**Kick-off memo: work-class underwater ROV**

We build vehicles to order, one customer at a time. Our offshore survey and construction customers need a remotely operated vehicle that does heavy work with two manipulator arms on subsea structures. Plan for 6 a year. Each is fitted out for its buyer, so sensors and tools will vary.

**Duty**
- Salt water down to 1,000 m, and storage on an open deck.
- 100 hp class.
- 2.5 knots ahead, 1.5 knots sideways and vertically.
- One seven-function arm: 50 kg at 1.4 m from its base axis.
- One five-function arm to hold on with: 80 kg at 0.9 m.
- Both arms keep their load if power or control is lost.
- Neutral in sea water and within 5 degrees of level. Up to 200 kg (weight in water) of customer tools must be carried without added buoyancy.

**Launch and recovery**
- The vehicle hangs from its armoured umbilical. The core under the armour is 27 mm across and carries 3,000 V three-phase, a 3,000 V single-phase pair, an earth and fibres. High-voltage cores should not be joined outside a protected enclosure.
- At most 3,500 kg in air.
- A tool skid of up to 1,000 kg may hang under the vehicle. Design the lift for twice the static weight, with the umbilical 15 degrees off sideways or 30 degrees fore and aft.
- The hangar takes 3.6 m long, 1.8 m wide and 2.8 m high, with the arms stowed and the vehicle ready to lift.
- It is set down on a steel deck, sometimes hard.

**Service**
- A failed propulsion unit must be changeable on board with the buoyancy in place.
- The crew must learn of a leak into the electronics before it does damage.

Choice of processes and suppliers is open.

The designer's answer:

**What the numbers ask for**

Three loads shape the vehicle. At 1,000 m the sea presses with 1,025 × 9.81 × 1,000 = 10 MPa. On the hook, (3,500 + 1,000) kg at 2 g is 88 kN. In the water, everything heavy must be paid for in buoyancy.

I put the buoyancy on top and the machinery below, so the vehicle rights itself. The foam must be a syntactic grade, since ordinary foam would crush. At 400 kg/m³, the 2.2 m³ that fits lifts 2.2 × (1,025 − 400) = 1,375 kg. It is sawn and routed into eight blocks, held by M16 rods.

The frame is welded 6061 square tube, 60 mm with a 10 mm wall. Stainless tube with a 4 mm wall would be about as strong once the aluminium is softened by welding (15.7 cm³ × 205 MPa against 28.9 cm³ × 110 MPa). But over 45 m of tube it weighs some 130 kg more in water, which costs 0.2 m³ of foam. At six vehicles a year, sawn tube and laser-cut plate need no tooling. Holes that must line up are reamed after welding. Flood holes let the tubes fill.

**Spending 75 kW**

Electric thrusters would need six motors with drives in pressure housings, and the arms would still want oil. One 75 kW oil-filled motor serves everything: it drives a 110 cc pump for the thrusters, with a small tooling pump on its tail for the arms. The main pump gives about 190 l/min at 207 bar, or 66 kW of oil power.

Separate ahead and sideways thrusters would leave half of them idle on a straight run. I set four at 45 degrees in the corners, so that all four push in either direction, and two more in a gap in the foam for vertical thrust. A corner propeller is 380 mm across and gives an estimated 3.6 kN at 1,000 rpm and 135 N·m. Its 56 cc motor can give 56 cc × 207 bar / 2π = 184 N·m before losses, so it drives directly, without a gearbox. A back-to-back pair of 7206 bearings takes the thrust.

Four motors at full speed would want 224 l/min. Sharing 190 l/min gives about 850 rpm, 2.6 kN each and 4 × 2.6 × cos 45° = 7.4 kN ahead. With a drag coefficient of 1.2 on 2.9 m², 2.5 knots needs about 3 kN, plus the umbilical's drag.

The vertical propellers are 236 mm and run at 2,000 rpm. Scaled from the large ones they give about 2.1 kN each, against 1.8 kN of drag in all at 1.5 knots. They lean 15 degrees, which sends the downward jet outboard. Its centre still strikes the frame's upper rail and the outer edge of the side boxes' tops, so part of the thrust is lost there.

The corner ducts are sand cast in A356, at 24 a year. The propellers are investment cast, because their blades need little further work that way. Each corner thruster hangs on a sole plate with four bolts reached from below. The vertical ones lift out through the gap. No foam comes off for either.

**Keeping the sea out, or not fighting it**

Apart from bought cameras, lamps, beacons and sensors, only the control electronics, transformer and power supply need air. They sit in three 6061 tubes, 280 mm outside and 240 mm at the seals. The hoop stress there is 2 × 10 × 140² / (140² − 120²) = 75 MPa, against a yield of about 240.

The termination and valve boxes are flat, because they must fit inside the frame's sides. Filled with air, a 15 mm lid over a 411 mm opening would see roughly 0.29 × 10 × (411/15)² = 2,200 MPa. So I fill them with oil, and spring compensators hold it 0.7 bar over the sea. Water probes in the three tubes and the termination box report to the control board. The valve packs and the bow junction box hold electronics in oil, where water would gather unseen, so they are bought with probes of their own at their lowest points. These report over the data leads that the units have anyway.

The umbilical's armour is potted in a cone at the lift point. Its core runs on unbroken down the bail and tower into the termination box. Hoses and cables are tied to slotted rails across the frame. Each valve controller, the altimeter and the depth sensor have a data pair of their own, so a wet lead there silences one unit.

**Hanging from a cable that won't stay vertical**

Slings to the frame's corners would cross the foam and the thrusters. I use a central tower of four tubes with trussed webs, standing between the port and starboard foam.

A rigid mast up to the lift pin would add 88 kN × sin 30° × 0.5 m = 22 kN·m at the tower's top. A stainless bail that swings 65 degrees fore and aft, with a socket that swings 15 degrees athwart, follows the umbilical instead. The top pin is 35 mm and sees 88 kN / (2 × 962 mm²) = 46 MPa in shear. If the load spreads evenly along its bushes, it bends to 44 kN × 22 mm / 4,210 mm³ = 230 MPa. Annealed 316 yields at 205, so this pin and the two like it at the bail's pivots are of 2205 duplex steel, which yields at 450. With a sideways pull, one bail pivot takes 67 kN.

The tower's welds are the tight spot. With the vehicle at its budgeted 2,900 kg and the skid, I estimate just under 95 MPa, against 110 at yield in softened aluminium. A vehicle of the full 3,500 kg would use up that margin (95 × 4,500 / 3,900 = 110), so this is still to be proved by a load test. For a load that hangs near a deck crew that is too thin: before the test, the tower's tubes, webs and welds must be made heavier, until 4,500 kg at 2 g leaves the margin below yield that the lifting code asks. What they add in water costs foam.

**Holding a load without oil**

Rotary actuators at every joint would be neater, but a cylinder with overcentre valves holds its load by itself and gives way to an overload. Base, shoulder and elbow share one cylinder of 50 mm bore on a 120 mm crank. The wrists use a 32 mm one on 55 mm. For roll, spin and jaws, check valves in the valve packs trap the oil.

The elbow never straightens beyond 30 degrees, so the greatest reach is 1.56 m. There, 50 kg asks 0.71 kN·m of the shoulder, and the arm's own weight adds roughly 0.4. With its valve set to 98 bar the cylinder pushes 19.2 kN on a 120 mm lever: 2.3 kN·m.

At the ends of travel the lever falls to 65 mm with the arm low and 57 mm with it high. That leaves 1.25 and 1.09 kN·m, against about 0.8 and 0.5. The elbow has at least 0.73 kN·m for about 0.5, and the wrist 0.31 for 0.18. The roll drive's 300 N·m faces about 130 with the wrist bent 45 degrees. The shoulder's two bushes see about 19.2 kN / (2 × 30 × 21 mm²) = 15 MPa.

The holding arm reaches 1.01 m. There, 80 kg asks 0.70 kN·m of the same shoulder, and with the hand's own weight 0.28 of a wrist that has at least 0.31.

The links are anodised 6061. The bases are stainless, because they bend right beside a weld, where aluminium would be soft.

**Putting it together**

Weld and paint the frame, then fit skids, anodes and lead. Boxes and valve packs go on the side panels, and housings, tested on the bench, into their cradles. Then come the corner thrusters, the power unit from the stern, the compensators and the vertical thrusters. Arms, reservoir, cameras and lift fitting follow. Hoses and cables are laid and the oil is bled before the foam comes down over it all.

**Against the memo**

The model below doesn't yet have the heavier tower, fixings for the tool skid, the valve box's probe or the added lift. Each of these holds up its release.

- Depth 1,000 m: the tubes have margin by calculation. Caps with their connector holes, and the foam grade, are to be pressure tested.
- 100 hp: met, 75 kW.
- Speeds: to be tested.
- Arms: met for reach and load, 50 kg at up to 1.56 m and 80 kg at up to 1.01 m. That both keep their load without oil isn't shown yet. The cylinders hold, but roll and spin can creep through leakage inside their drives, and the jaws' grip rests on oil trapped behind a swivel. The makers have to be asked for leakage rates. If a load would sink or slip, the drives need brakes and the jaws a check valve at the palm.
- Mass: not shown yet. The budget is 2,900 kg. My sum with foam of 400 kg/m³ comes nearer 3,090 kg before hoses. The 410 kg left under 3,500 must also take the hoses and their oil, the heavier tower and perhaps 80 kg of added foam, which have yet to be summed.
- Size: met, about 3.19 m long, 1.64 m wide over the vertical thrusters' mouths and 2.52 m high.
- Hard set-down, salt water and storage on an open deck: to be tested. HDPE skids take the deck, and paint and zinc anodes guard the frame.
- Lift at 2 g: not met yet, as the tower's welds lack margin. After that it is to be tested, for the tower and frame welds and for the top pin. The tool skid still needs fixings under the frame, for 1,000 kg at 2 g, or 20 kN.
- Umbilical: met, no high-voltage joint outside an enclosure.
- Thruster change with foam in place: met for the vertical pair, whose 372 mm mouths leave through a 510 mm gap. The corner ones unbolt with the foam on, but they go in before the power unit and the arms, so their way out past these has to be worked out before release, and then tested.
- Leak warning: met for the three tubes, the termination box, the two valve packs and the bow junction box, missed for the valve box, which holds electronics in oil but has no probe. It needs one at its lowest point, with a way for its lead among the hoses there, and one more pair in the probes' loom, in their connector at the control housing and on the control board.
- Neutral and level: missed. With all twelve lead weights I estimate 100 kg heavy and 2 degrees bow up. With five off it is neutral, but 6 degrees bow up.
- 200 kg of tools: missed. The lead weighs about 250 kg in water. Less the 100 kg excess, that leaves 150 kg. As the lead stands in the bow, the trim with tools in its stead has to be worked out for each buyer's set.

Foam of 350 kg/m³ would add 2.2 × 50 = 110 kg of lift, and 0.2 m³ more amidships would do about the same. One of the two has to be settled before the first order, with the heavier tower's extra weight in water counted in.

design.py (build123d, millimetres) builds the pieces and their assembly, and ends with product, the parts list, where each made piece names the folder of its shop programs. Its other words: bodies: what moves as one, the first standing still; joins: how the copies of a body hold; joints: a tree, each at 0 in the pose drawn; stops: copies that meet at the end of a range; loops: pins that close a linkage; order: each copy with the way it comes from, and how far; show: about six seconds of the product at work; carries: the load of its use; yearly: how many are made in a year; spec: the ratings, loads, sizes and flows of such a product; drives: what moves each axis; tools: tool points with their payload; balances: it walks, flies, swims or balances; harnesses: wires and cables with their ends, holds and runs, cut to length. Part 1 of 5:

FILE: design.py
"""Hydraulic work-class ROV: 100 hp, 1,000 m, six thrusters, a seven-function arm and a five-function grabber.

The bow points to -x and port to -y.
"""

import functools
from collections import defaultdict
from math import atan2, cos, degrees, hypot, radians, sin, tan

from build123d import *


# Frame
LENGTH, WIDTH = 2240, 1600
TUBE, TUBE_WALL, FLOOD_HOLE = 60, 10, 12.5  # the wall bears vehicle and a 1 t tool skid at 2 g
SKID_H, SKID_L, SKID_RAKE = 35, 2160, 50
SKID_TOE = SKID_H * tan(radians(SKID_RAKE))
SKID_BOLTS = [440 * k for k in range(-2, 3)]
PLATE, HEAVY = 12, 20
EDGE_BREAK = 0.3  # cut edges are chamfered so far, or tumbled, before they are coated
FOAM_Z = 970
RAIL_Y, END_X = (WIDTH - TUBE) / 2, (LENGTH - TUBE) / 2
LOW_Z, HIGH_Z = SKID_H + TUBE / 2, FOAM_Z - PLATE - TUBE / 2
DECK_Z, ROOF_Z = SKID_H + TUBE + PLATE, FOAM_Z - PLATE
MID_POSTS, MID_RAIL, MID_RAIL_Z = (-160, 385), 40, 490
FENDER_W, FENDER_H, FENDER_BOLTS = 720, 166, (-240, 0, 240)
FENDER_EYE, FENDER_EYES = 25, [(s * y, z) for s in (-1, 1) for y, z in ((300, -70), (190, 14))]
TOE_L, TOE_Y = 90, 700
RECESS_X, RECESS, RECESS_TOP = -10, 510, 1290
UPRIGHT_DX = (RECESS - TUBE) / 2 - 2

RAIL_D, HOSE_RAIL_X, HOSE_RAIL_Z, LOW_RAIL, RUNG_Z, CABLE_RAIL = 20, (-360, 335), 840, (-346, 520), 1050, (100, 912)
STRIP_W, STRIP_T, TIE_PITCH, TIE_HOLE, TIE_SPAN = 40, 15, 30, 8.5, 11

# Lift column and bail
LIFT_X, COLUMN_DX, COLUMN_Y, COLUMN_TOP, TOP_BEAM_H = -140, 153, 245, 1700, 90
LUG_T, LUG_W, LUG_Y, LUG_PIN_Z, HEAD_PIN_Y, HEAD_PIN_Z, TOP_PIN_Z = 20, 55, 234, 1845, 32, 2150, 2250
LEG_L, LEG_HOLE = hypot(LUG_Y - HEAD_PIN_Y, HEAD_PIN_Z - LUG_PIN_Z), 25
PIVOT_Z, LIFT_PIN, LIFT_BUSH, CHEEK_T, BEAM_BLOCK_H = 1752, 35, 39, 15, 40
LIFT_GRIP, KEEPER_D, KEEPER_Z = TUBE + 2 * CHEEK_T, 5, 36
BAIL_SWING, SOCKET_SWING, PEG_D, PEG_DROP = 65, 15, 20, 58  # degrees each way, and the peg that stops the socket
SOCKET_Z, SOCKET_D, SOCKET_H, SPREADER_H, SLEEVE_D = 2360, 290, 160, 22, 58
CONE, CORE_D = [(19, 140), (30, 55)], 28
LOW_CROSS = ((LIFT_X - COLUMN_DX - END_X) / 2, LIFT_X - COLUMN_DX, LIFT_X + COLUMN_DX, 400, 760)
HIGH_CROSS = (LIFT_X - COLUMN_DX - TUBE, 303)
# Braced, the tower's welds bear under 95 MPa at 2 g: with the tool skid 15 degrees athwart or 30 fore and aft, without it to the bail's stops
WEB_Y, WEB_LEVELS, WEB_SLOPES = 259, (DECK_Z, 500, HIGH_Z, RECESS_TOP - TUBE / 2, COLUMN_TOP), (1, -1, -1, 1)
TRUSS_RIM, TRUSS_CHORD, TRUSS_BAR, TRUSS_R = 20, 45, 50, 15

FOAM_H, FOAM_W, FOAM_R = 840, 520, 45
FOAM_Y, TUNNEL = (WIDTH - FOAM_W) / 2, WIDTH - 2 * FOAM_W
NOSE_L, NOSE_FOOT, NOSE_RAKE, SEAM, FORE_L, AFT_L = 690, 255, 34, 10, 925, 915
FORE_X, AFT_X = RECESS_X - (RECESS + FORE_L) / 2, RECESS_X + (RECESS + AFT_L) / 2
NOSE_X = FORE_X - FORE_L / 2 - SEAM
BRIDGE_H, BRIDGE_LEDGE, BRIDGE_PROUD, BRIDGE_R = 240, 100, 12, 20
ROD_HOLE, ROD_DX, WELL_D, WELL_H, WASHER_T, INSERT_L = 32, 260, 90, 60, 8, 60
CENTRE_L, CENTRE_W, CENTRE_H, CENTRE_X, CENTRE_ROD_Y = 700, 550, 135, AFT_X - ROD_DX, 130
NOSE_ROD_X, NOSE_ROD_Z, BRIDGE_ROD_Y = -115, 720, 310
GUARD_X, GUARD_R, GUARD_H, GUARD_ROD, GUARD_BOLT, GUARD_T = -470, 165, 240, 14, 120, 6

# Thrusters: z runs along the shaft, from the duct's struts toward the propeller
CORNER_X, CORNER_Y, CORNER_Z, VECTOR, DUCT_MID = 940, 470, 705, 45, 40
SIDE_Y, SIDE_Z, CANT = 640, 1420, 15
DUCT_WALL = [(213, 0), (203, 110, 2), (196, 110, 2), (193, 0), (198, -30, 5), (212, -30, 5)]
BELL_WALL = [(186, 0), (185, 14, 4), (138, 52, 25), (136.5, 95, 2), (133.5, 100, 2), (129, 215, 2), (121, 215, 2), (124, 46, 35), (170, 8, 8), (173, 0)]
BAND_R, BAND_PLUG_Z = 137.4, 78  # the plug through which the blades' tip clearance is gauged
HUB_D, HUB_T, HUB_FACE, STRUTS, STRUT_T, DRAFT, CAST_STOCK = 128, 32, 140, 3, 12, 2, 3
SOLE_T, SOLE_L, SOLE_BOLTS = 15, 220, [(x, y) for x in (-95, 95) for y in (-34, 34)]
FOOT_X, FOOT_W, FOOT_L = ROOF_Z - PLATE - SOLE_T - CORNER_Z, 110, 76
FOOT_BOLTS = [(y, z) for y in (-34, 34) for z in (0, 54)]
EAR_X, EAR_Y, EAR_T = UPRIGHT_DX - (TUBE + HEAVY) / 2, 50, 20
PROP_D, SMALL_PROP_D, PROP_Z, PROP_HUB_L, PROP_HUB_D, BLADES, COLLAR_T = 380, 236, 46, 80, 84, 4, 4
PROP_PITCH = 1.2  # in diameters: 3.6 kN at 1,000 rpm and 135 N m
BLADE_T, BLADE_EDGE, ROOT_R = (28, 17, 10, 5), 4, 6  # from the hub outward, on the large propellers: 20 MPa at full thrust
HOUSING_D, HOUSING_L, HOUSING_PCD, SPIGOT_D, SPACER_D, HOUSING_PORT, HOUSING_VENT, VENT_THREAD = 124, 176, 100, 78, 80, -54, -8, 14
FLANGE_W, FLANGE_D, FLANGE_L = 126, 156, 38
# The motors' face is ISO 3019-1 101-4 (SAE B, four bolts), and their shaft 25-1, with one key
MOTOR_PILOT, MOTOR_SPIGOT, MOTOR_PCD, MOTOR_FLANGE, MOTOR_SHAFT_L = 101.6, 9.7, 127, 14, 46
BEARING_D, BEARING_BORE, BEARING_W, BEARING_Z, BEARING_NUT = 62, 30, 16, (-31, -47), 9
SEAL_D, SEAL_W, TRACK_D, RETAINER_T, STUB_D, SHAFT_THREAD = 65, 14, 45, 4, 35, 29
COUPLING_D, COUPLING_BORE, COUPLING_L, COUPLING_Z, SHAFT_END, GRUB_Z = 44, 25.4, 105, -59, -119, 69
# Keys to DIN 6885 and BS 46, two at each seat: shaft, width, height, depth in the shaft, length and place; and the depth in a hub
PROP_KEY, COUPLING_KEY, KEYWAY = (STUB_D, 10, 8, 5, 50, 85), (COUPLING_BORE, 6.35, 6.35, 3.6, 50, -89), 3.3
MOTOR_L, MOTOR_PORTS, ELBOW_H, ELBOW_L = 150, (-50, -115), 95, 90
ADAPTOR_H, SWIVEL_NUT = 26, (14, 36)  # over the port's face

# Power unit
HPU_Z, HPU_D, HPU_L, HPU_X = 345, 380, 790, 560
PUMP_PAD, PUMP_PORT_Z, SUCTION_Y, DELIVERY_Y, DELIVERY_H, MOTOR_BOX_H = 160, 150, 45, -50, 120, 260
SAE_BOLTS, SUCTION_H, SUCTION_L = [(x, y) for x in (-25.4, 25.4) for y in (-44.45, 44.45)], 90, 80  # ISO 6162-1 flange, DN 64
BELL_L, BELL_D, BELL_PCD, PUMP_PCD, PUMP_PILOT = 170, 290, 262, 200, 160  # ISO 3019-2 flange 160 B4, for M16
BELL_R, BELL_PORT, BELL_VENT = 118, 85, 50
HPU_CRADLES, CRADLE_EAR, CRADLE_SLIT = (-140, 470), 30, 4

# Pressure housings
POD_D, POD_BORE, POD_PCD, POD_Z, CAP_T, CAP_SPIGOT = 280, 240, 261, 325, 22, 20
POD_X, POD_L, POD_CRADLE = -560, 700, 250
CAN_X, CAN_Y, CAN_L, CAN_CRADLE = 430, 430, 270, 80
POD_PORTS = [(88 * cos(radians(a)), 88 * sin(radians(a))) for a in range(0, 360, 45)]
CAN_PORTS, CAP_BOLTS = [(20, 75), (60, -50)], [(-35, 0), (35, 0)]
LEAK_PORT, CAP_VENT, CAP_PROBE, INNER_EARTH, OUTER_EARTH, CAN_EARTH = (23, 56), (0, 85), (0, -95), (-60, 60), (-85, 0), (270, 600)
CAP_ANODE_T, PROBE_L = 12, 30
TRAY_W, TRAY_L, TRAY_T, TRAY_DROP, TRAY_LIP, TRAY_R = 120, 520, 5, 45, 20, 8
TRAY_BOARD, TRAY_MUX, TRAY_GYRO, TRAY_EAR = 210, 355, 465, 108.8
BOARD_L, BOARD_W, BOARD_T, BOARD_LIFT = 150, 100, 1.6, 8
BOARD_HOLES = [(x, y) for x in (-70, 70) for y in (-45, 45)]
CHANNELS = (0, 1, 2, 3, 4, 6, 7)  # the feeds whose pairs the control board passes on; its own pair lies in the multiplexer's feed

# Side boxes, each on a panel
BOX_X, BOX_Z, BOX_Y = 112.5, 625, 655
BOX_W, BOX_H, BOX_D, BOX_WALL, BOX_FLOOR, BOX_R, LID_T = 475, 490, 120, 32, 25, 20, 15
LID_BOLTS = [(i * (BOX_W - 24) / 4, j * (BOX_H - 24) / 4) for i in range(-2, 3) for j in range(-2, 3) if 2 in (abs(i), abs(j))]
CORD, CORD_INSET, CORD_R = 5, 24, 30
BOX_BOLTS = [(x, y) for x in (-190, 190) for y in (-229, 229)]
PANEL_X, PANEL_WINDOW = (-383, 355), 380
BACK_PORTS, SIDE_PORTS, SIDE_PORT_Z = [(0, 150), (-20, -115)], [(1, -60), (-1, -60)], 55
LID_VENT, LID_PLUGS = (0, BOX_H / 2 - BOX_WALL - 10), [(-195, 0), (195, 0)]  # the vent reaches the room's roof
FLUTES, FLUTE_PITCH, FLUTE_L, FLUTE_W, FLUTE_DEPTH = 4, 38, 300, 14, 1.5
BOX_DRAIN, BOX_PROBE = 170, (-60, -200)  # in the floor, toward the bow, and at the foot of the back wall
STRIP_Y, STRIP_BOLT, POLE_PITCH, PHASE_POLES, INSTRUMENT_POLES = 20, 140, 20, -70, 80
EARTH_BAR, EARTH_BAR_BOLT, EARTH_PITCH = (90, -175), 55, 24
BOX_EARTH, DECK_EARTH, STUD_SEAT = (-120, -175), (250, 300), 8
MANIFOLD, MANIFOLD_Y, GALLERY_Y, SERVICE_Y, CROSS_X, CROSS_D = (380, 206, 40), 95, 52, 17, 12.5, 8.5
BOSS_L, BOSS_W, BOSS_R, BOSS_PLAY, REBATE, FEED_D, PORT_DEPTH = 352, 156, 16, 0.3, 6.5, 24, 18
STATIONS = [50 * (k - 2.5) for k in range(6)]
# Valve face ISO 4401-03: P toward -x, T toward +x, A toward the closer pair of its four M5 screws, at +y
VALVE_PT, VALVE_AB, SERVICE_D = 10.4, 8.75, 7.5
VALVE_BOLTS = [(s * x, y) for x, y in ((15.5, 21.5), (16.25, -19)) for s in (-1, 1)]
MANIFOLD_BOLTS = [(x, y) for x in (-160, 160) for y in (-93, 93)]
FEEDS = [(150, -GALLERY_Y), (-100, GALLERY_Y)]  # return and pressure
SERVICES = [(x, y) for x in STATIONS for y in (-SERVICE_Y, SERVICE_Y)]
VALVE_BOARD_Y, VALVE_PORT = -125, (-165, -125)
PACK_X, PACK_Z, PACK_BOLTS = 165, 275, [(x, y) for x in (-140, 140) for y in (-55, 55)]
PACK, PACK_END, PACK_COVER, PACK_PITCH, PACK_ROWS = (340, 180, 86), 182, 160, 26, (16, 44)
PACK_P, PACK_T, OUTLET_PITCH, OUTLET_Z = 28, 74, 20, 100
FUNCTIONS = ("base", "shoulder", "forearm roll", "wrist spin", "jaws", "wrist bend", "elbow")  # a valve pack's ways, from below
HEADER_X, HEADER_Z, HEADER_BOLT, HEADER_H, OIL_PORT = -205, (610, 700), 90, 40, (0, -60)
FILTER_X, FILTER_Z, FILTER_STUB = -290, 800, 30
FILTER_BOLTS, FILTER_PORTS = [(-35, 30), (35, 30)], {"in": (38, -20), "out": (-38, -20)}

# Oil reservoir, compensators and water filter
TANK_Z, TANK_R, TANK_X, TANK_L, TANK_T, TANK_D, TANK_WALL, TANK_PCD, TANK_FOOT, TANK_NECK = 1200, 225, 1090, 585, 15, 397, 5, 410, 90, 95
BAG_L, TANK_PISTON_H, TANK_PISTON_FLOOR, TANK_INLET, SENSOR_BOLTS = 255, 80, 30, -115, [(-50, 0), (50, 0)]  # the piston strokes 60 each way, 6 l
TANK_RIM_D, TANK_RIM_H, TANK_CUP_D, BAG_CUFF, BAG_SPIGOT = 381, 25, 340, 30, 80
# The spring is of strain-hardened bar (ASTM A276, condition B), and preset: 24.6 N/mm, 0.26 to 0.55 bar, 296 MPa when full
TANK_SPRING_D, TANK_SPRING_WIRE, TANK_SPRING_L, TANK_SPRING_FREE = 310, 25, TANK_L - BAG_L - TANK_PISTON_FLOOR, 470
TANK_SPRING_POCKET, BAG_BOSS, BAG_BOSSES = TANK_SPRING_D + 4, 20, [(0, -60), (0, 60)]
NECKS = {"return": (-130, -10, 44), "pump drain": (-70, -115, 26), "motor drains": (-125, -80, 26), "relief and bleed": (0, 145, 30)}  # place and diameter
COMP_D, COMP_BORE, COMP_PCD, COMP_BASE, COMP_H, DIAPHRAGM_T = 160, 112, 138, 80, 215, 2
PISTON_D, PISTON_H, ROLL_H, DIAPHRAGM_D = 92, 60, 30, 122
PISTON_FLOOR, COMP_STROKE, COMP_PORT_Z, LEVEL_ROD = 20, 50, 32, 280
MOTOR_COMP_X, MOTOR_COMP_D, MOTOR_COMP_BOLTS = -450, 190, [(x, y) for x in (-50, 50) for y in (-50, 50)]
SHELF_X, SHELF_Y, SHELF_Z = -1205, -650, 420
COMPENSATORS, BOX_COMPENSATORS = ([(x, y) for y in (-450, 450)] for x in (-140, 135))
SPRING_D, SPRING_WIRE, SPRING_L, SPRING_FREE = 80, 7, 185, 290
SLANT_X, SLANT_Y, SLANT_Z, SLANT, SLANT_BOLT = 880, -690, 320, 19, 45
LEAD, LEAD_H, LEAD_STACK, LEAD_BOLT = [(-945, y) for y in (-360, -200, 190)], 50, 4, 90
ANODES = [(x, y) for x in (-590, -420, -140, 200, 580) for y in (-700, 700)]
ALTIMETER = (-830, -50)

# Lamps and camera mount
APRON_X, APRON_Y, MAST_X, MAST_W, MAST_H = -1425, 620, -1395, 540, 400
MAST_LAMPS, MAST_CAMERAS = [(105 * k, 335) for k in range(-2, 3)], [(-55, 210), (55, 210)]
WORK_LAMPS, LAMP_DOWN = [(-128, 210), (128, 210)], 55  # aimed past the apron at the arms' work, above the sweep of their elbows
ANGLE_W, ANGLE_T, ANGLE_R, ANGLE_BOLT, LAMP_RISE, HANGER_DROP = 44, 5, 8, 35, 60, 100
JUNCTION_X, JUNCTION_BOLT, JUNCTION_H, SUBSEA_PLUG_D, SUBSEA_PLUG_L = -1245, 200, 80, 18, 45
JUNCTION_SCREWS = [(-JUNCTION_BOLT, 0), (JUNCTION_BOLT, 0)]
JUNCTION_SOCKETS = [(y, -30) for y, _ in MAST_LAMPS] + [(-223, 30), (223, 30)] + [(y, 30) for y, _ in MAST_CAMERAS]  # each behind its lamp or camera
PAN_X, TILT_DX, TILT_Z, CAMERA_DOWN = -1575, 100, 735, 51
ROTARY_D, ROTARY_L, ROTARY_FLANGE, OUTPUT_T = 90, 110, 108, 21
ROTARY_BOLTS = [(x, y) for x in (-44, 44) for y in (-44, 44)]
OUTPUT_BOLTS = [(x, y) for x in (-21, 21) for y in (-21, 21)]
YOKE_T, YOKE_R, YOKE_Y, YOKE_W, YOKE_LIP = 8, 12, 70, 100, 45
YOKE_DROP = ROOF_Z - ROTARY_L - OUTPUT_T - TILT_Z
PAN_TIE, YOKE_TIE, PLATE_TIE = (PAN_X + 100, -50), 45, 72
CAMERA_BOLT, SONAR_BOLTS, HEAD_LAMP = 70, (105, 165), -122

# Arms: x runs along a link, y is up in its plane, z lies along its pins
PIN, SMALL_PIN, BUSH_D, RUNNING, PRESS = 30, 16, 34, 0.06, 0.05
EYE_W, INNER_W, OUTER_GAP, FORK_GAP, WRIST_W = 71.4, 112, 116, 72, 68
ARM_Z = DECK_Z + HEAVY + OUTER_GAP / 2
CRANK, REACH = 120, 480
LEVER_ANGLE, SHOULDER_X, SHOULDER_ANCHOR, ELBOW_ANCHOR, ELBOW_CRANK = 120, 120, -60, 170, 175
BASE_BOLTS, BASE_BAR_Y, BASE_POST, POST_D, POST_L, TAB_T = (240, 320, 400), 70, (380, -20), 20, 60, 3
BAR_BOLTS, TOE_BOLTS = [(x, BASE_BAR_Y) for x in BASE_BOLTS], [(240, -20), (410, -20)]  # through the whole base, and through its lower plate
DOWEL, DOWEL_L, ROLL_PILOT, ROLL_DOWELS, PALM_DOWELS = 8, 20, 25, [(30, 0)], [(-48, 0), (48, 0)]
DOWEL_DEPTH, DOWEL_SLOT = DOWEL_L / 2 + 2, 2  # the palm's second dowel stands in a radial slot, which takes up the error in their distance
UPPER_ARM, BOOM, POCKET, ELBOW_FACE, ROLL_L, FOREARM = 700, 560, 5, 70, 120, 450
STAY_SECTION = [(r, s * (OUTER_GAP / 2 - edge)) for s in (-1, 1) for r, edge in [(0, 0), (15, 0), (16, 1)][::-s]]
UPPER_STAYS, BOOM_STAYS = [(150, 28), (535, 8)], [(135, 28), (255, 42)]
WRIST_CRANK, WRIST_CRANK_ANGLE, WRIST_ANCHOR, WRIST_FACE, WRIST_L = 55, 80, (-200, 70), 50, 90
WRIST_BOLTS = [(x, y) for x in (-66, 66) for y in (-23, 23)]
PALM_D, PALM_L, PALM_W, FINGER_X, FINGER_Z, FINGER_TAIL, FINGER_SWING = 124, 60, 52, 40, 85, 27, 16
JAW_BORE, JAW_ROD, TAIL_R, NECK_R = 56, 40, 10, 2.7
SLIPPER_L, SLIPPER_H, SLIPPER_LIP, JAW_WINDOW, JAW_WINDOW_R = 16.5, 26, 4, 27, 3.2
PALM_SECTION = [(32.5, 0), (PALM_D / 2 - 1, 0), (PALM_D / 2, 1), (PALM_D / 2, FINGER_Z + 14), (PALM_D / 2 - 8, FINGER_Z + 22), (JAW_ROD / 2, FINGER_Z + 22),
                (JAW_ROD / 2, 37), (JAW_ROD / 2 + 1, 36), (JAW_BORE / 2, 36), (JAW_BORE / 2, 3.5), (JAW_BORE / 2 + 0.5, 2), (32.5, 2)]
JAW_PORT, JAW_DRILLING, SMALL_THREAD, SMALL_ADAPTOR, SPOT_D, SPOT_DEPTH = 32, 4, 13, 18, 25, 2
FITTING_PITCH = 28  # of the hose ends on cylinders and rotary units, which leaves room for a spanner
PALM_BOLTS = [(x, y) for x in (-20, 20) for y in (-44, 44)]
JAW_STROKE = FINGER_TAIL * sin(radians(FINGER_SWING))

# ISO fasteners: pitch, cap head, hexagon key, across flats
ISO = {3: (0.5, 5.5, 2.5, 5.5), 5: (0.8, 8.5, 4, 8), 8: (1.25, 13, 6, 13), 10: (1.5, 16, 8, 16), 12: (1.75, 18, 10, 18), 16: (2, 24, 14, 24), 20: (2.5, 30, 17, 30), 24: (3, 36, 19, 36)}
SMALL_PORT, PORT, PLUG, MAIN_PORT, POWER_PORT = 14, 20, 27, 33, 32  # ISO 9974-1 ports, on whose flat faces the fittings seal, and bulkhead stems
SWIVEL, MAIN_SWIVEL = 22, 36  # ISO 8434-1 cones, 14S and 25S
FINE = {SMALL_PORT: 1.5, PORT: 1.5, PLUG: 2, MAIN_PORT: 2, POWER_PORT: 1.5, SWIVEL: 1.5, MAIN_SWIVEL: 2, BEARING_BORE: 1.5}  # their pitches, and the bearing nut's
FLATS = {SMALL_PORT: 17, PORT: 27, MAIN_PORT: 41, POWER_PORT: 41, SWIVEL: 27, MAIN_SWIVEL: 46}  # and their fittings' hexagons

X, Y, Z = Vector(1, 0, 0), Vector(0, 1, 0), Vector(0, 0, 1)
ON, UNDER = (Align.CENTER, Align.CENTER, Align.MIN), (Align.CENTER, Align.CENTER, Align.MAX)
FLIP, UPRIGHT = Rot(180, 0, 0), Rot(90, 0, 0)
SIDES = (-1, 1)


# ---------------------------------------------------------------- features

def at(origin, z=Z, x=None):
    """A place with its z axis, and its x axis where that matters."""
    z = Vector(z).normalized()
    return Location(Plane(origin, x if x is not None else (Y if abs(z.X) > 0.9 else X - z * z.X), z))


def polar(radius, angle, about=(0, 0)):
    return about[0] + radius * cos(radians(angle)), about[1] + radius * sin(radians(angle))


def bolt_circle(diameter, count, start=0):
    return [polar(diameter / 2, start + 360 * k / count) for k in range(count)]


def outline(*corners):
    """A polygon; a corner with a third number is rounded to that radius."""
    with BuildSketch() as sketch:
        Polygon(*[c[:2] for c in corners], align=None)
        for x, y, *radius in corners:
            if radius:
                fillet(sketch.vertices().sort_by_distance((x, y, 0))[0], radius[0])
    return sketch.sketch


def link(*eyes):
    """The taut outline round circles (x, y, radius), given anticlockwise."""
    corners = []
    for (ax, ay, ar), (bx, by, br) in zip(eyes, eyes[1:] + eyes[:1]):
        span = hypot(bx - ax, by - ay)
        out = degrees(atan2(by - ay, bx - ax) - atan2((span**2 - (ar - br) ** 2) ** 0.5, ar - br))
        corners += [polar(ar, out, (ax, ay)), polar(br, out, (bx, by))]
    with BuildSketch() as sketch:
        with BuildLine():
            for k in range(0, len(corners), 2):
                side = Line(corners[k], corners[k + 1])
                TangentArc(side @ 1, corners[(k + 2) % len(corners)], tangent=side % 1)
        make_face()
    return sketch.sketch


def turned(*profile, mode=Mode.ADD):
    """Revolves corners (radius, z) about the z axis."""
    revolve(Plane.XZ * outline(*profile), Axis.Z, mode=mode)


def sink(*profile):
    section = Face(Wire.make_polygon([(r, 0, z) for r, z in ((0, 0), *profile)]))
    add(Solid.revolve(section, 360, Axis.Z), mode=Mode.SUBTRACT)


def drilled(d, depth):
    sink((d / 2, 0), (d / 2, -depth), (0, -depth - 0.3 * d))


def pitch_of(d):
    """Of a tapped hole."""
    return FINE.get(d) or ISO[round(d)][0]


def tapped(d, depth):
    """A blind thread, drilled three pitches deeper."""
    pitch = pitch_of(d)
    core, floor = (d - pitch) / 2, -depth - 3 * pitch
    sink((d / 2, 0), (d / 2, -depth), (core, -depth), (core, floor), (0, floor - 0.6 * core))


def countersunk(d):
    """Clearance and seat for an ISO 10642 screw."""
    CounterSinkHole(clear(d) / 2, 1.12 * d + 0.05, counter_sink_angle=90)


def clear(d):
    return {3: 3.4, 5: 5.5, 8: 9, 10: 11, 12: 13.5, 16: 17.5}[d]


def holes(d, places):
    with Locations(*places):
        Hole(d / 2)


def level(places, z, down=False):
    """Points of a pattern as places on a face that looks up, or down."""
    return [Pos(x, y, z) * FLIP if down else Pos(x, y, z) for x, y in places]


def slab(width, height, radius, z0, z1, centre=(0, 0), mode=Mode.ADD):
    with BuildSketch(Plane((*centre, z0))) as sketch:
        RectangleRounded(width, height, radius)
    extrude(sketch.sketch, z1 - z0, mode=mode)


def hexagon(across, z0, z1, mode=Mode.ADD):
    with BuildSketch(Plane.XY.offset(z0)) as sketch:
        RegularPolygon(across / 2, 6, major_radius=False)
    extrude(sketch.sketch, z1 - z0, mode=mode)


def chamfered_bar(diameter, length, chamfer):
    r = diameter / 2
    return [(0, 0), (r - chamfer, 0), (r, chamfer), (r, length - chamfer), (r - chamfer, length), (0, length)]


def ring(outer, inner, z0, z1):
    with BuildPart() as part:
        turned((inner / 2, z0), (outer / 2, z0), (outer / 2, z1), (inner / 2, z1))
    return part.part


# ---------------------------------------------------------------- frame

def box_tube(length, width=TUBE, height=TUBE, mitred=False, bolts=()):
    """A frame tube along x with flood holes; a mitred one is short on its +y side."""
    with BuildPart() as tube:
        with BuildSketch(Plane.YZ):
            RectangleRounded(width, height, 2)
            Rectangle(width - 2 * TUBE_WALL, height - 2 * TUBE_WALL, mode=Mode.SUBTRACT)
        extrude(amount=length / 2, both=True)
        if mitred:
            long, short = (length + width) / 2, (length - 3 * width) / 2
            extrude(outline((-long, -width), (long, -width), (short, width), (-short, width)), height, both=True, mode=Mode.INTERSECT)
        if length > 200:
            holes(FLOOD_HOLE, [(side * (length / 2 - 110), 0) for side in SIDES] if length > 300 else [(0, 0)])
        for d, places in bolts:
            holes(clear(d), places)
    return tube.part


def make_lower_rail():
    return box_tube(LENGTH, mitred=True, bolts=[(8, [(x, 0) for x in SKID_BOLTS])])


def make_upper_rail():
    return box_tube(LENGTH, mitred=True)


def make_end_rail():
    return box_tube(WIDTH, mitred=True)


def make_stern_rail():
    return box_tube(WIDTH, mitred=True, bolts=[(8, [at((y, 0, 0), Y) for y in FENDER_BOLTS]), (8, [(s * TANK_FOOT, 0) for s in SIDES])])


def make_cross_member():
    return box_tube(WIDTH - 2 * TUBE)


def make_bow_keel():
    return box_tube(LOW_CROSS[1] - LOW_CROSS[0] - TUBE)


def make_column_keel():
    return box_tube(2 * COLUMN_DX - TUBE)


def make_post():
    return box_tube(HIGH_Z - LOW_Z - TUBE)


def make_fore_mid_rail():
    return box_tube(END_X + MID_POSTS[0] - TUBE, MID_RAIL, MID_RAIL)


def make_aft_mid_rail():
    return box_tube(END_X - MID_POSTS[1] - TUBE, MID_RAIL, MID_RAIL)


def make_bow_toe():
    return box_tube(TOE_L)


def make_recess_upright():
    return box_tube(RECESS_TOP - ROOF_Z)


def make_column_tube():
    return box_tube(COLUMN_TOP - DECK_Z)


def make_tower_tie():
    with BuildPart() as tube:
        add(box_tube(RECESS_X + UPRIGHT_DX - LIFT_X - COLUMN_DX - TUBE))
        Hole(FLOOD_HOLE / 2)
    return tube.part


def truss(span, bays):
    """A plate between two columns whose middles lie span apart; bays: foot, head, and the ways in which the diagonals rise."""
    foot, head = bays[0][0], bays[-1][1]
    with BuildPart() as plate:
        with Locations((0, (foot + head) / 2)):
            Box(span - TUBE, head - foot, PLATE, align=ON)
        for low, high, slopes in bays:
            with BuildSketch(Pos(0, (low + high) / 2)) as windows:
                Rectangle(span - TUBE - 2 * TRUSS_RIM, high - low - 2 * TRUSS_CHORD)
                for slope in slopes:
                    Rectangle(2 * span, TRUSS_BAR, slope * degrees(atan2(high - low, span)), mode=Mode.SUBTRACT)
                fillet(windows.vertices(), TRUSS_R)
            extrude(amount=PLATE, mode=Mode.SUBTRACT)
    return plate.part


def make_tower_web():
    """Notched round the recess's fore beam."""
    with BuildPart() as web:
        add(truss(2 * COLUMN_DX, [(low, high, [slope]) for low, high, slope in zip(WEB_LEVELS, WEB_LEVELS[1:], WEB_SLOPES)]))
        with Locations((RECESS_X - UPRIGHT_DX - LIFT_X, RECESS_TOP - TUBE / 2)):
            Box(TUBE, TUBE, PLATE, align=ON, mode=Mode.SUBTRACT)
    return web.part


def make_tower_brace():
    return truss(2 * COLUMN_Y, [(RECESS_TOP, COLUMN_TOP - PLATE, SIDES)])


def beam_plate(*crown):
    """Its origin is the bail's pivot; crown is one half of what breaks its top edge."""
    end, low = COLUMN_DX + TUBE / 2, COLUMN_TOP - PIVOT_Z
    half = [(end, low), (end, low + TOP_BEAM_H, 5), *crown]
    with BuildPart() as plate:
        extrude(outline(*half, *[(-x, *rest) for x, *rest in reversed(half)]), CHEEK_T)
        Hole(LIFT_PIN / 2)
    return plate.part


def make_top_beam():
    return beam_plate()


def make_bail_rest():
    """The top beam's inner plate. With the umbilical slack, the bail's legs lie flat on one of its slopes."""
    top, floor, swing = COLUMN_TOP + TOP_BEAM_H - PIVOT_Z, 14, radians(BAIL_SWING)
    slope = [((LUG_T / 2 + PLATE + z * sin(swing)) / cos(swing), z) for z in (top, floor)]
    return beam_plate(*slope, (52, floor, 20), (28, top, 20))


def make_beam_block():
    with BuildPart() as block:
        Box(TUBE, TUBE, BEAM_BLOCK_H, align=ON)
    return block.part


def slotted_strip(length):
    """Hoses cross it, and are tied to the bridges between its slots."""
    with BuildPart() as strip:
        with BuildSketch():
            Rectangle(STRIP_W, length)
            with GridLocations(0, TIE_PITCH, 1, 2 * int(length / 2 / TIE_PITCH - 0.5)):
                SlotOverall(STRIP_W / 2, STRIP_T, mode=Mode.SUBTRACT)
        extrude(amount=STRIP_T / 2, both=True)
    return strip.part


def make_hose_rail():
    return slotted_strip(2 * (BOX_Y - PLATE))


def make_column_rung():
    return slotted_strip(2 * COLUMN_Y - TUBE)


def make_cable_rail():
    with BuildPart() as rod:
        Cylinder(RAIL_D / 2, END_X + HIGH_CROSS[0] - TUBE)
    return rod.part


def make_skid():
    with BuildPart() as skid:
        side = outline((SKID_TOE - SKID_L / 2, 0), (SKID_L / 2 - SKID_TOE, 0), (SKID_L / 2, SKID_H), (-SKID_L / 2, SKID_H))
        extrude(Plane.XZ * side, TUBE / 2, both=True)
        with Locations(*level([(x, 0) for x in SKID_BOLTS], 0, down=True)):
            countersunk(8)
    return skid.part


def make_stern_fender():
    w, top = FENDER_W / 2, FOAM_Z - HIGH_Z - 2
    low = top - FENDER_H
    with BuildPart() as fender:
        half = [(w - 110, low, 20), (w, low + 50, 20), (w, top - 50, 20), (w - 80, top, 20)]
        extrude(outline(*half, *[(-x, y, r) for x, y, r in reversed(half)]), PLATE)
        holes(FENDER_EYE, FENDER_EYES)
        with Locations(*level([(y, 0) for y in FENDER_BOLTS], PLATE)):
            countersunk(8)
    return fender.part


# Where the arms stand: yaw axis, and the heading of the base toward its cylinder's anchor
GRABBER_BASE, ARM_BASE = Pos(-1250, -590, ARM_Z) * Rot(0, 0, -5), Pos(-1220, 400, ARM_Z) * Rot(0, 0, 25)


def spot(place, x=0, y=0, z=0):
    return (place * Pos(x, y, z)).position


def way(place, x=0, y=0, z=1):
    return (spot(place, x, y, z) - place.position).normalized()


def make_deck():
    """A slotted plate, left whole where equipment stands on it."""
    plan = lambda v: (v.X, v.Y)
    bases = (GRABBER_BASE, ARM_BASE)
    slots = [(925, y, 230) for y in range(-560, 700, 95)] + [(620, y, 190) for y in range(-190, 200, 95)]
    slots += [(205, y, 280) for y in range(-190, 200, 95)] + [(-495, y, 300) for y in range(-95, 100, 95)]
    slots += [(x, s * y, 280) for s in SIDES for x, y in ((-495, 350), (-495, 445), (580, 600))] + [(-970, y, 140) for y in (-145, -50, 45)]
    with BuildPart() as deck:
        with BuildSketch():
            RectangleRounded(LENGTH - 24, WIDTH - 2 * TUBE - 16, 20)
            for x, y, length in slots:
                with Locations((x, y)):
                    SlotOverall(length, 60, mode=Mode.SUBTRACT)
        extrude(amount=PLATE)
        holes(clear(16), [plan(spot(base, *bolt)) for base in bases for bolt in BAR_BOLTS + TOE_BOLTS])
        holes(60, [plan(spot(base, REACH)) for base in bases] + [ALTIMETER])
        holes(clear(8), [(x + u, y + v) for x, y in COMPENSATORS for u, v in COMP_FEET] + [(x + u, y + v) for x, y in BOX_COMPENSATORS for u, v in MOTOR_COMP_BOLTS])
        holes(clear(10), [(SLANT_X + s * 22, SLANT_Y - HEAVY / 2) for s in SIDES])
        holes(8, [*ANODES, DECK_EARTH] + [p for s in SIDES for p in ((ALTIMETER[0], ALTIMETER[1] + s * 48), (CAN_EARTH[0], s * CAN_EARTH[1]))])
        holes(10, [(x + s * LEAD_BOLT, y) for x, y in LEAD for s in SIDES])
    return deck.part


def corner_thruster(sx, sy):
    axis = Vector(sx * cos(radians(VECTOR)), -sy * sin(radians(VECTOR)), 0)
    return at(Vector(sx * CORNER_X, sy * CORNER_Y, CORNER_Z) - axis * DUCT_MID, axis, Z)


def sole(sx, sy):
    """The middle of the underside of a corner thruster's sole plate; x runs along the shaft."""
    return corner_thruster(sx, sy) * at((FOOT_X, 0, DUCT_MID), X, Z)


def sole_bolts(sx):
    return [(p.X, p.Y) for sy in SIDES for p in (spot(sole(sx, sy), x, y) for x, y in SOLE_BOLTS)]


def make_thruster_pad():
    """Welded under a foam deck and tapped with it, so that a thruster is unbolted from below."""
    with BuildPart() as pad:
        slab(SOLE_L, FOOT_W, 20, 0, PLATE)
        holes(12, SOLE_BOLTS)
    return pad.part


FORE_RODS = [(FORE_X + s * ROD_DX, t * FOAM_Y) for t in SIDES for s in SIDES]
NOSE_RODS = [(NOSE_X + NOSE_ROD_X, t * FOAM_Y) for t in SIDES]
AFT_RODS = [(AFT_X + s * ROD_DX, t * (FOAM_Y + BRIDGE_LEDGE / 2)) for t in SIDES for s in SIDES]


def make_fore_foam_deck():
    """Carries the forward foam and thrusters; its apron and tongue carry the nose, lamps and camera mount."""
    aft, edge, notch = RECESS_X - RECESS / 2 - 5, RAIL_Y + 10, HIGH_CROSS[0] + 15
    half = [(notch, TUNNEL / 2 + 25, 15), (aft, TUNNEL / 2 + 25, 15), (aft, edge, 15), (-END_X - 15, edge, 15), (APRON_X + 60, APRON_Y, 40),
            (APRON_X, MAST_W / 2 + 20, 40), (APRON_X, 150, 40), (PAN_X + 60, 60, 40), (PAN_X - 60, 60, 15)]
    with BuildPart() as deck:
        extrude(outline(*half, *[(x, -y, r) for x, y, r in reversed(half)]), PLATE)
        for y in (-FOAM_Y, 0, FOAM_Y):
            slab(260, 340, 50, 0, PLATE, (-680, y), Mode.SUBTRACT)
        slab(70, 320, 20, 0, PLATE, (JUNCTION_X, 0), Mode.SUBTRACT)
        holes(clear(16), FORE_RODS + NOSE_RODS)
        holes(clear(8), [(JUNCTION_X, s * JUNCTION_BOLT) for s in SIDES] + [(MOTOR_COMP_X + x, y) for x, y in MOTOR_COMP_BOLTS])
        holes(TIE_HOLE, [(PAN_TIE[0], PAN_TIE[1] + s * TIE_SPAN) for s in SIDES])
        holes(8, [(PAN_X + x, y) for x, y in ROTARY_BOLTS])
        holes(12, sole_bolts(-1))
    return deck.part


def make_aft_foam_deck():
    fore, aft = RECESS_X + RECESS / 2 + 5, END_X + 18
    with BuildPart() as deck:
        slab(aft - fore, 2 * RAIL_Y + 20, 15, 0, PLATE, ((fore + aft) / 2, 0))
        for x, y, length in ((660, -FOAM_Y, 300), (790, 0, 440), (660, FOAM_Y, 300)):
            slab(length, 340, 50, 0, PLATE, (x, y), Mode.SUBTRACT)
        holes(clear(16), AFT_RODS)
        slab(115, 370, 30, 0, PLATE, (TANK_X - TANK_T / 2 - TANK_L - TANK_NECK, 0), Mode.SUBTRACT)  # for the reservoir's hoses
        holes(clear(8), [(x, s * TANK_FOOT) for x in (TANK_X, TANK_X - TANK_L - TANK_T) for s in SIDES])
        holes(12, sole_bolts(1))
    return deck.part


def make_side_panel():
    """Drawn in the vehicle's x and z."""
    top = HIGH_Z - TUBE / 2
    with BuildPart() as panel:
        slab(PANEL_X[1] - PANEL_X[0], top - DECK_Z, 3, 0, PLATE, (sum(PANEL_X) / 2, (top + DECK_Z) / 2))
        slab(PANEL_WINDOW, PANEL_WINDOW, 30, 0, PLATE, (BOX_X, BOX_Z), Mode.SUBTRACT)
        slab(50, 50, 20, 0, PLATE, (BOX_X + BOX_PROBE[0], BOX_Z + BOX_PROBE[1]), Mode.SUBTRACT)
        holes(clear(10), [(BOX_X + x, BOX_Z + y) for x, y in BOX_BOLTS] + [(PACK_X + x, PACK_Z + y) for x, y in PACK_BOLTS])
        for d, places in ((clear(10), FILTER_BOLTS), (48, FILTER_PORTS.values())):
            holes(d, [(FILTER_X + x, FILTER_Z + y) for x, y in places])
        holes(8, [(HEADER_X + s * HEADER_BOLT, z) for s in SIDES for z in HEADER_Z])
    return panel.part


def make_thruster_hanger():
    """Its origin lies under the duct's ear; +x is outboard."""
    low = RECESS_TOP - TUBE + 10 - SIDE_Z
    with BuildPart() as hanger:
        extrude(outline((-75, low, 5), (75, low, 5), (*polar(75, CANT), 3), (*polar(-75, CANT), 3)), HEAVY)
        slab(80, 60, 20, 0, HEAVY, (0, -85), Mode.SUBTRACT)
        with Locations(*[at((*polar(s * EAR_Y, CANT), HEAVY / 2), (*polar(1, 90 + CANT), 0)) for s in SIDES]):
            tapped(12, 24)
    return hanger.part


def cradle(diameter, height):
    """A saddle whose origin is the axis of what lies in it."""
    bolt = diameter / 2 + CRADLE_EAR
    with BuildPart() as saddle:
        extrude(outline((20 - bolt, -height), (bolt - 20, -height), (bolt + 20, -60, 30), (bolt + 20, -CRADLE_SLIT / 2, 3),
                        (-bolt - 20, -CRADLE_SLIT / 2, 3), (-bolt - 20, -60, 30)), HEAVY)
        Hole(diameter / 2)
        with Locations(*[at((s * bolt, -CRADLE_SLIT / 2, HEAVY / 2), Y) for s in SIDES]):
            tapped(10, 25)
    return saddle.part


def cradle_cap(diameter):
    bolt, foot = diameter / 2 + CRADLE_EAR, CRADLE_SLIT / 2
    with BuildPart() as cap:
        with BuildSketch():
            Circle(diameter / 2 + 21)
            with Locations((0, foot)):
                Rectangle(2 * bolt + 40, diameter, align=(Align.CENTER, Align.MIN), mode=Mode.INTERSECT)
                RectangleRounded(2 * bolt + 40, HEAVY, 3, align=(Align.CENTER, Align.MIN))
            Circle(diameter / 2, mode=Mode.SUBTRACT)
        extrude(amount=HEAVY)
        holes(clear(10), [at((s * bolt, foot, HEAVY / 2), Y) for s in SIDES])
    return cap.part


def make_motor_cradle():
    return cradle(HPU_D, HPU_Z - DECK_Z)


def make_motor_cradle_cap():
    return cradle_cap(HPU_D)


def make_housing_cradle():
    return cradle(POD_D, POD_Z - DECK_Z)


def make_housing_cradle_cap():
    return cradle_cap(POD_D)


def make_compensator_shelf():
    """Welded into the angle of the port bow post."""
    x, y = -LENGTH / 2 - SHELF_X, TUBE - WIDTH / 2 - SHELF_Y
    with BuildPart() as shelf:
        extrude(outline((-80, -80, 70), (x, y - 25), (x, y), (x + 45, y), (80, 80, 70), (-80, 80, 70)), PLATE)
        holes(clear(8), COMP_FEET)
    return shelf.part


def make_lamp_mast():
    with BuildPart() as mast:
        extrude(outline((-MAST_W / 2, 0), (MAST_W / 2, 0), (MAST_W / 2, MAST_H, 40), (-MAST_W / 2, MAST_H, 40)), PLATE)
        for side in SIDES:
            slab(180, 90, 30, 0, PLATE, (side * 120, 95), Mode.SUBTRACT)
            slab(60, 70, 20, 0, PLATE, (side * 220, 220), Mode.SUBTRACT)  # for a work lamp's lead
        holes(20.5, MAST_LAMPS + MAST_CAMERAS)
        holes(clear(10), WORK_LAMPS)
    return mast.part


# ---------------------------------------------------------------- lift fitting

def make_lift_yoke():
    """Two lugs, and the bar that takes the legs' inward pull."""
    foot, inner, outer, bar = PIVOT_Z + TUBE / 2 - LUG_PIN_Z, LUG_Y - LUG_W / 2, LUG_Y + LUG_W / 2, SPREADER_H / 2
    half = [(inner, -bar, 10), (inner, foot), (outer, foot), (outer, 36, 22), (inner, 36, 16), (inner, bar, 8)]
    with BuildPart() as yoke:
        extrude(outline(*half, *[(-x, *rest) for x, *rest in reversed(half)]), LUG_T)
        holes(LEG_HOLE, [(s * LUG_Y, 0) for s in SIDES])
    return yoke.part


def make_bail_foot():
    with BuildPart() as foot:
        Box(TUBE, TUBE, LUG_W)
        Hole(LIFT_BUSH / 2)
    return foot.part


def make_lift_leg():
    with BuildPart() as leg:
        extrude(link((0, 0, 27), (LEG_L, 0, 27)), PLATE)
        holes(LEG_HOLE, [(0, 0), (LEG_L, 0)])
    return leg.part


def make_lift_head():
    eyes = [(-HEAD_PIN_Y, 0), (HEAD_PIN_Y, 0), (0, TOP_PIN_Z - HEAD_PIN_Z)]
    with BuildPart() as head:
        extrude(link(*[(x, y - 25, 36) for x, y in eyes[:2]], (*eyes[2], SLEEVE_D / 2 + 20)), LUG_T)
        holes(LEG_HOLE, eyes[:2])
        holes(PEG_D + 0.3, [(0, eyes[2][1] - PEG_DROP)])
        holes(SLEEVE_D + 0.3, eyes[2:])
    return head.part


SLEEVE_SECTION = chamfered_bar(SLEEVE_D, LUG_W, 1)


def make_lift_sleeve():
    """Brings the load close to the socket's cheeks, so that the pin is hardly bent."""
    with BuildPart() as sleeve:
        turned(*SLEEVE_SECTION)
        Hole(LIFT_BUSH / 2)
    return sleeve.part


def make_stop_peg():
    with BuildPart() as peg:
        Cylinder(PEG_D / 2, LIFT_GRIP)
    return peg.part


def make_lift_pin():
    """A spring pin through its tail keeps the nut on. It is of duplex steel, as the top one is bent to 230 MPa at 2 g."""
    with BuildPart() as part:
        add(pivot_pin(LIFT_PIN, LIFT_GRIP, 24, KEEPER_Z + 8))
        holes(KEEPER_D, [at((0, 0, -LIFT_GRIP - KEEPER_Z), Y)])
    return part.part


def make_socket_cheek():
    """The flanks of the notch under its eye meet the stop peg."""
    down = SOCKET_SWING - 90
    flank = [polar(reach, down, polar(PEG_D / 2, SOCKET_SWING)) for reach in (PEG_DROP - 9, PEG_DROP + 6)]
    half = [flank[0], flank[1], (42, flank[1][1], 8), (50, SOCKET_Z - TOP_PIN_Z)]
    with BuildPart() as cheek:
        extrude(outline(*half, *[(-x, *rest) for x, *rest in reversed(half)]), CHEEK_T)
        Hole(LIFT_PIN / 2)
    return cheek.part


def make_umbilical_socket():
    """The umbilical's armour ends in its cone, and the core runs on unbroken through its mouth."""
    r, throat, mouth = SOCKET_D / 2, CONE[0][0], CONE[1][0]
    with BuildPart() as socket:
        turned((mouth + 4, 0), (r - 4, 0), (r, 4), (r, 60), (55, 95), (45, SOCKET_H - 1), (44, SOCKET_H),
               (throat + 1, SOCKET_H), (throat, SOCKET_H - 1), *CONE, (mouth, 10))
    return socket.part


def make_socket_potting():
    with BuildPart() as cone:
        turned(*CONE, *[(CORE_D / 2, z) for _, z in reversed(CONE)])
    return cone.part


# ---------------------------------------------------------------- buoyancy

def rod_wells(places):
    with Locations(*places):
        CounterBoreHole(ROD_HOLE / 2, WELL_D / 2, WELL_H)


def make_nose_block():
    """Its origin is the middle of its lower aft edge."""
    chin = (NOSE_L - NOSE_FOOT) / tan(radians(NOSE_RAKE))
    with BuildPart() as block:
        extrude(Plane.XZ * outline((0, 0), (0, FOAM_H), (-NOSE_L, FOAM_H), (-NOSE_L, chin), (-NOSE_FOOT, 0)), FOAM_W / 2, both=True)
        fillet(block.edges().filter_by(lambda e: e.center().X < -1), FOAM_R)
        rod_wells([(NOSE_ROD_X, 0, FOAM_H)])
        rod_wells([at((-NOSE_L, s * GUARD_BOLT, NOSE_ROD_Z), -X) for s in SIDES])
        with Locations(*[(GUARD_X + s * GUARD_BOLT, 0, FOAM_H) for s in SIDES]):
            drilled(ROD_HOLE, INSERT_L)
    return block.part


def make_fore_block():
    with BuildPart() as block:
        Box(FORE_L, FOAM_W, FOAM_H, align=ON)
        fillet(block.edges().filter_by(lambda e: e.center().X > 1 - FORE_L / 2), FOAM_R)
        rod_wells([(s * ROD_DX, 0, FOAM_H) for s in SIDES])
        with Locations(*[at((-FORE_L / 2, s * GUARD_BOLT, NOSE_ROD_Z), -X) for s in SIDES]):
            drilled(ROD_HOLE, INSERT_L)
    return block.part


def make_aft_block():
    """The ledge for the bridge is on its +y side."""
    with BuildPart() as block:
        Box(AFT_L, FOAM_W, FOAM_H, align=ON)
        fillet(block.edges(), FOAM_R)
        with Locations((0, (FOAM_W - BRIDGE_LEDGE) / 2, FOAM_H)):
            Box(AFT_L, BRIDGE_LEDGE, BRIDGE_H, align=UNDER, mode=Mode.SUBTRACT)
        rod_wells([(s * ROD_DX, -BRIDGE_LEDGE / 2, FOAM_H) for s in SIDES])
        with Locations(*[(s * ROD_DX, FOAM_Y - BRIDGE_ROD_Y, FOAM_H - BRIDGE_H) for s in SIDES]):
            drilled(ROD_HOLE, INSERT_L)
    return block.part


def make_bridge_block():
    with BuildPart() as block:
        Box(AFT_L + 2 * BRIDGE_PROUD, TUNNEL + 2 * BRIDGE_LEDGE - 6, BRIDGE_H, align=ON)
        fillet(block.edges(), BRIDGE_R)
        rod_wells([(s * ROD_DX, t * BRIDGE_ROD_Y, BRIDGE_H) for s in SIDES for t in SIDES] + [(-ROD_DX, t * CENTRE_ROD_Y, BRIDGE_H) for t in SIDES])
    return block.part


def make_centre_block():
    """Hangs under the bridge, over the reservoir."""
    with BuildPart() as block:
        Box(CENTRE_L, CENTRE_W, CENTRE_H, align=ON)
        fillet(block.edges(), BRIDGE_R)
        with Locations(*[(0, s * CENTRE_ROD_Y, CENTRE_H) for s in SIDES]):
            drilled(ROD_HOLE, INSERT_L)
    return block.part


def make_foam_washer():
    """Its spigot centres the tie rod in the foam."""
    r, spigot, bore = WELL_D / 2 - 3, ROD_HOLE / 2 - 0.4, 8.5
    with BuildPart() as washer:
        turned((bore, -10), (spigot - 1, -10), (spigot, -9), (spigot, 0), (r, 0), (r, WASHER_T - 1), (r - 1, WASHER_T), (bore, WASHER_T))
    return washer.part

def make_foam_insert():
    r = ROD_HOLE / 2 - 0.1
    with BuildPart() as insert:
        turned((8, 0), (8, -INSERT_L), (r - 1, -INSERT_L), (r, 1 - INSERT_L), (r, -44), (r - 2, -44), (r - 2, -38), (r, -38),
               (r, -24), (r - 2, -24), (r - 2, -18), (r, -18), (r, 0))
    return insert.part


def make_seam_spacer():
    return ring(80, 17, 0, SEAM)


def make_guard_base():
    feet = bolt_circle(2 * GUARD_R, 4, 45)
    with BuildPart() as base:
        with BuildSketch():
            Circle(GUARD_BOLT + 25)
            for angle in (45, -45):
                SlotCenterToCenter(2 * GUARD_R, 44, angle)
        extrude(amount=GUARD_T)
        holes(GUARD_ROD + 0.3, feet)
        holes(clear(16), [(s * GUARD_BOLT, 0) for s in SIDES])
        with Locations(*level([(s * 60, 0) for s in SIDES], 0, down=True)):
            countersunk(5)
    return base.part


def hoop(height):
    with BuildPart() as rod:
        with BuildLine(Plane.XZ) as path:
            Line((-GUARD_R, 0), (-GUARD_R, height - GUARD_R))
            ThreePointArc((-GUARD_R, height - GUARD_R), (0, height), (GUARD_R, height - GUARD_R))
            Line((GUARD_R, height - GUARD_R), (GUARD_R, 0))
        with BuildSketch(Plane((-GUARD_R, 0, 0))):
            Circle(GUARD_ROD / 2)
        sweep(path=path.line)
    return rod.part


def make_outer_hoop():
    return hoop(GUARD_H)


def make_inner_hoop():
    return hoop(GUARD_H - GUARD_ROD)


# ---------------------------------------------------------------- thrusters

def spider(reach, z0, z1):
    """The hub and three struts, drafted both ways from the parting at z = 0."""
    with BuildSketch() as sketch:
        Circle(HUB_D / 2)
        with PolarLocations(reach / 2, STRUTS):
            Rectangle(reach, STRUT_T)
        fillet(sketch.vertices().filter_by(lambda v: hypot(v.X, v.Y) < HUB_D), 8)
    for z in (z0, z1):
        if z:
            extrude(sketch.sketch, z, taper=DRAFT)


def duct_casting(stock=CAST_STOCK):
    with BuildPart() as casting:
        with BuildSketch(Plane((FOOT_X + stock, 0, 0))) as foot:
            Rectangle(FOOT_X - 175, FOOT_W, align=(Align.MAX, Align.CENTER))
        extrude(foot.sketch, FOOT_L, taper=1)
        extrude(foot.sketch, -22, taper=1)
        Cylinder(200, 400, mode=Mode.SUBTRACT)
        turned(*DUCT_WALL)
        spider(202, -HUB_T / 2 - stock, HUB_T / 2 + stock)
    return casting.part


def machined_hub(z0):
    """Faces, register and bolt holes for the bearing housing."""
    with Locations(Pos(0, 0, z0) * FLIP, Pos(0, 0, z0 + HUB_T)):
        Cylinder(HUB_FACE / 2, 8, align=ON, mode=Mode.SUBTRACT)
    Hole(SPIGOT_D / 2)
    holes(clear(8), bolt_circle(HOUSING_PCD, 4, 45))


def make_corner_duct():
    with BuildPart() as duct:
        add(duct_casting())
        split(bisect_by=Plane.YZ.offset(FOOT_X), keep=Keep.BOTTOM)
        machined_hub(-HUB_T / 2)
        with Locations(*[at((FOOT_X, y, z), X) for y, z in FOOT_BOLTS]):
            tapped(12, 23)
    return duct.part


def make_thruster_sole():
    with BuildPart() as plate:
        slab(SOLE_L, FOOT_W, 20, 0, SOLE_T)
        holes(clear(12), SOLE_BOLTS)
        with Locations(*level([(z - DUCT_MID, y) for y, z in FOOT_BOLTS], SOLE_T)):
            countersunk(12)
    return plate.part


def bell_casting(stock=CAST_STOCK):
    """Cast with stock under its mouth, which lies on the parting."""
    with BuildPart() as ears:
        with BuildSketch(Plane.XY.offset(-stock)):
            with Locations(*[(s * (EAR_X - 12), 0) for s in SIDES]):
                RectangleRounded(60, 2 * EAR_Y + 40, 10)
        extrude(amount=EAR_T + stock, taper=DRAFT)
        turned((0, -5), (179, -5), (177, 11), (130, 49), (0, 49), mode=Mode.SUBTRACT)
    with BuildPart() as struts:
        spider(178, 0, HUB_T + 2 * stock)
        turned((0, 0), (180, 0), (178, 14), (131, 52), (0, 52), mode=Mode.INTERSECT)
    with BuildPart() as casting:
        turned(*[(r, z or -stock, *radius) for r, z, *radius in BELL_WALL])
        add(ears.part)
        with Locations((0, 0, -stock)):
            add(struts.part, rotation=(0, 0, 90))
    return casting.part


BAND_PLUG = at((0, -BAND_R, BAND_PLUG_Z), -Y)


def make_side_duct():
    with BuildPart() as duct:
        add(bell_casting())
        split(bisect_by=Plane.XY)
        machined_hub(0)
        holes(clear(12), [(s * EAR_X, t * EAR_Y) for s in SIDES for t in SIDES])
        with Locations(BAND_PLUG):
            Cylinder(5, 20, align=UNDER, mode=Mode.SUBTRACT)
    return duct.part


def blade_chords(diameter, hand):
    """At each radius: half the chord, and the pitch angle."""
    r = diameter / 2
    rows = []
    for radius, height in ((28, 56), (0.5 * r, 56), (0.75 * r, 54), (r + 2, 42)):
        angle = degrees(atan2(PROP_PITCH * diameter, 6.283 * max(radius, 0.3 * r)))
        rows.append((radius, min(height / 2 / sin(radians(angle)), 0.19 * r + 0.27 * radius), hand * angle))
    return rows


@functools.cache
def propeller_casting(diameter, hand):
    """The blades are thickened along the shaft, so that they leave the die."""
    if hand > 0:
        return propeller_casting(diameter, -1).mirror(Plane.XZ)
    with BuildPart() as blade:
        for (radius, half, angle), thick in zip(blade_chords(diameter, hand), BLADE_T):
            nose, edge = Vector(*polar(half, angle)), Vector(0, BLADE_EDGE / 2)
            belly = Vector(0, max(thick * diameter / PROP_D, BLADE_T[-1]) / cos(radians(angle))) - edge
            with BuildSketch(Location(Plane.YZ.offset(radius)) * Pos(0, PROP_HUB_L / 2)):
                with BuildLine():
                    Bezier(nose + edge, belly, edge - nose)
                    Line(edge - nose, -edge - nose)
                    Bezier(-edge - nose, -belly, nose - edge)
                    Line(nose - edge, nose + edge)
                make_face()
        loft()
        Cylinder(diameter / 2, 300, rotation=(0, 0, 180), mode=Mode.INTERSECT)
    with BuildPart() as casting:
        Cylinder(PROP_HUB_D / 2, PROP_HUB_L, align=ON, rotation=(0, 0, 45))
        with PolarLocations(0, BLADES):
            add(blade.part)
        hub = casting.faces().filter_by(GeomType.CYLINDER).sort_by(SortBy.AREA)[-1]
        fillet([edge for root in hub.inner_wires() for edge in root.edges()], ROOT_R)
    return casting.part


def keyed_bore(length, d, width, *_):
    """A bore along z with two keyways."""
    Hole(d / 2)
    Box(d + 2 * KEYWAY, width, length, align=ON, mode=Mode.SUBTRACT)


def propeller(diameter, hand):
    with BuildPart() as screw:
        add(propeller_casting(diameter, hand))
        keyed_bore(PROP_HUB_L, *PROP_KEY)
    return screw.part


def make_right_propeller():
    return propeller(PROP_D, 1)


def make_left_propeller():
    return propeller(PROP_D, -1)


def make_small_right_propeller():
    return propeller(SMALL_PROP_D, 1)


def make_small_left_propeller():
    return propeller(SMALL_PROP_D, -1)


def make_propeller_collar():
    """Spreads the thrust from the shaft's shoulder over the soft hub."""
    return ring(2 * STUB_D, STUB_D, 0, COLLAR_T)


HOUSING_VENTS = [at((s * HOUSING_D / 2, 0, HOUSING_VENT), s * X) for s in SIDES]
MOTOR_BOLTS = bolt_circle(MOTOR_PCD, 4, 45)


def bearing_housing_section():
    """A 2.5 mm O-ring lies round the motor's spigot."""
    r, nose, seal, seat, pilot, flange = HOUSING_D / 2, SPIGOT_D / 2 - 0.03, SEAL_D / 2, (BEARING_D - 0.02) / 2, MOTOR_PILOT / 2, FLANGE_D / 2
    front, rear = BEARING_Z[0] + BEARING_W, BEARING_Z[1] + 1
    motor_end = [(r, FLANGE_L + 0.5), (r + 0.5, FLANGE_L), (flange, FLANGE_L), (flange, 0), (pilot + 3.4, 0), (pilot + 3.4, 2), (pilot + 0.5, 2), (pilot, 2.5),
                 (pilot, MOTOR_SPIGOT + 1), (SPACER_D / 2, MOTOR_SPIGOT + 1)]
    return [(seal + 1, SEAL_W), (nose - 1, SEAL_W), (nose, SEAL_W - 1), (nose, 0), (r - 2, 0), (r, -2), *[(x, z - HOUSING_L) for x, z in motor_end],
            (SPACER_D / 2, rear), (seat + 0.5, rear), (seat, rear + 1), (seat, front), (27.5, front), (27.5, 0), (seal, 0), (seal, SEAL_W - 2)]
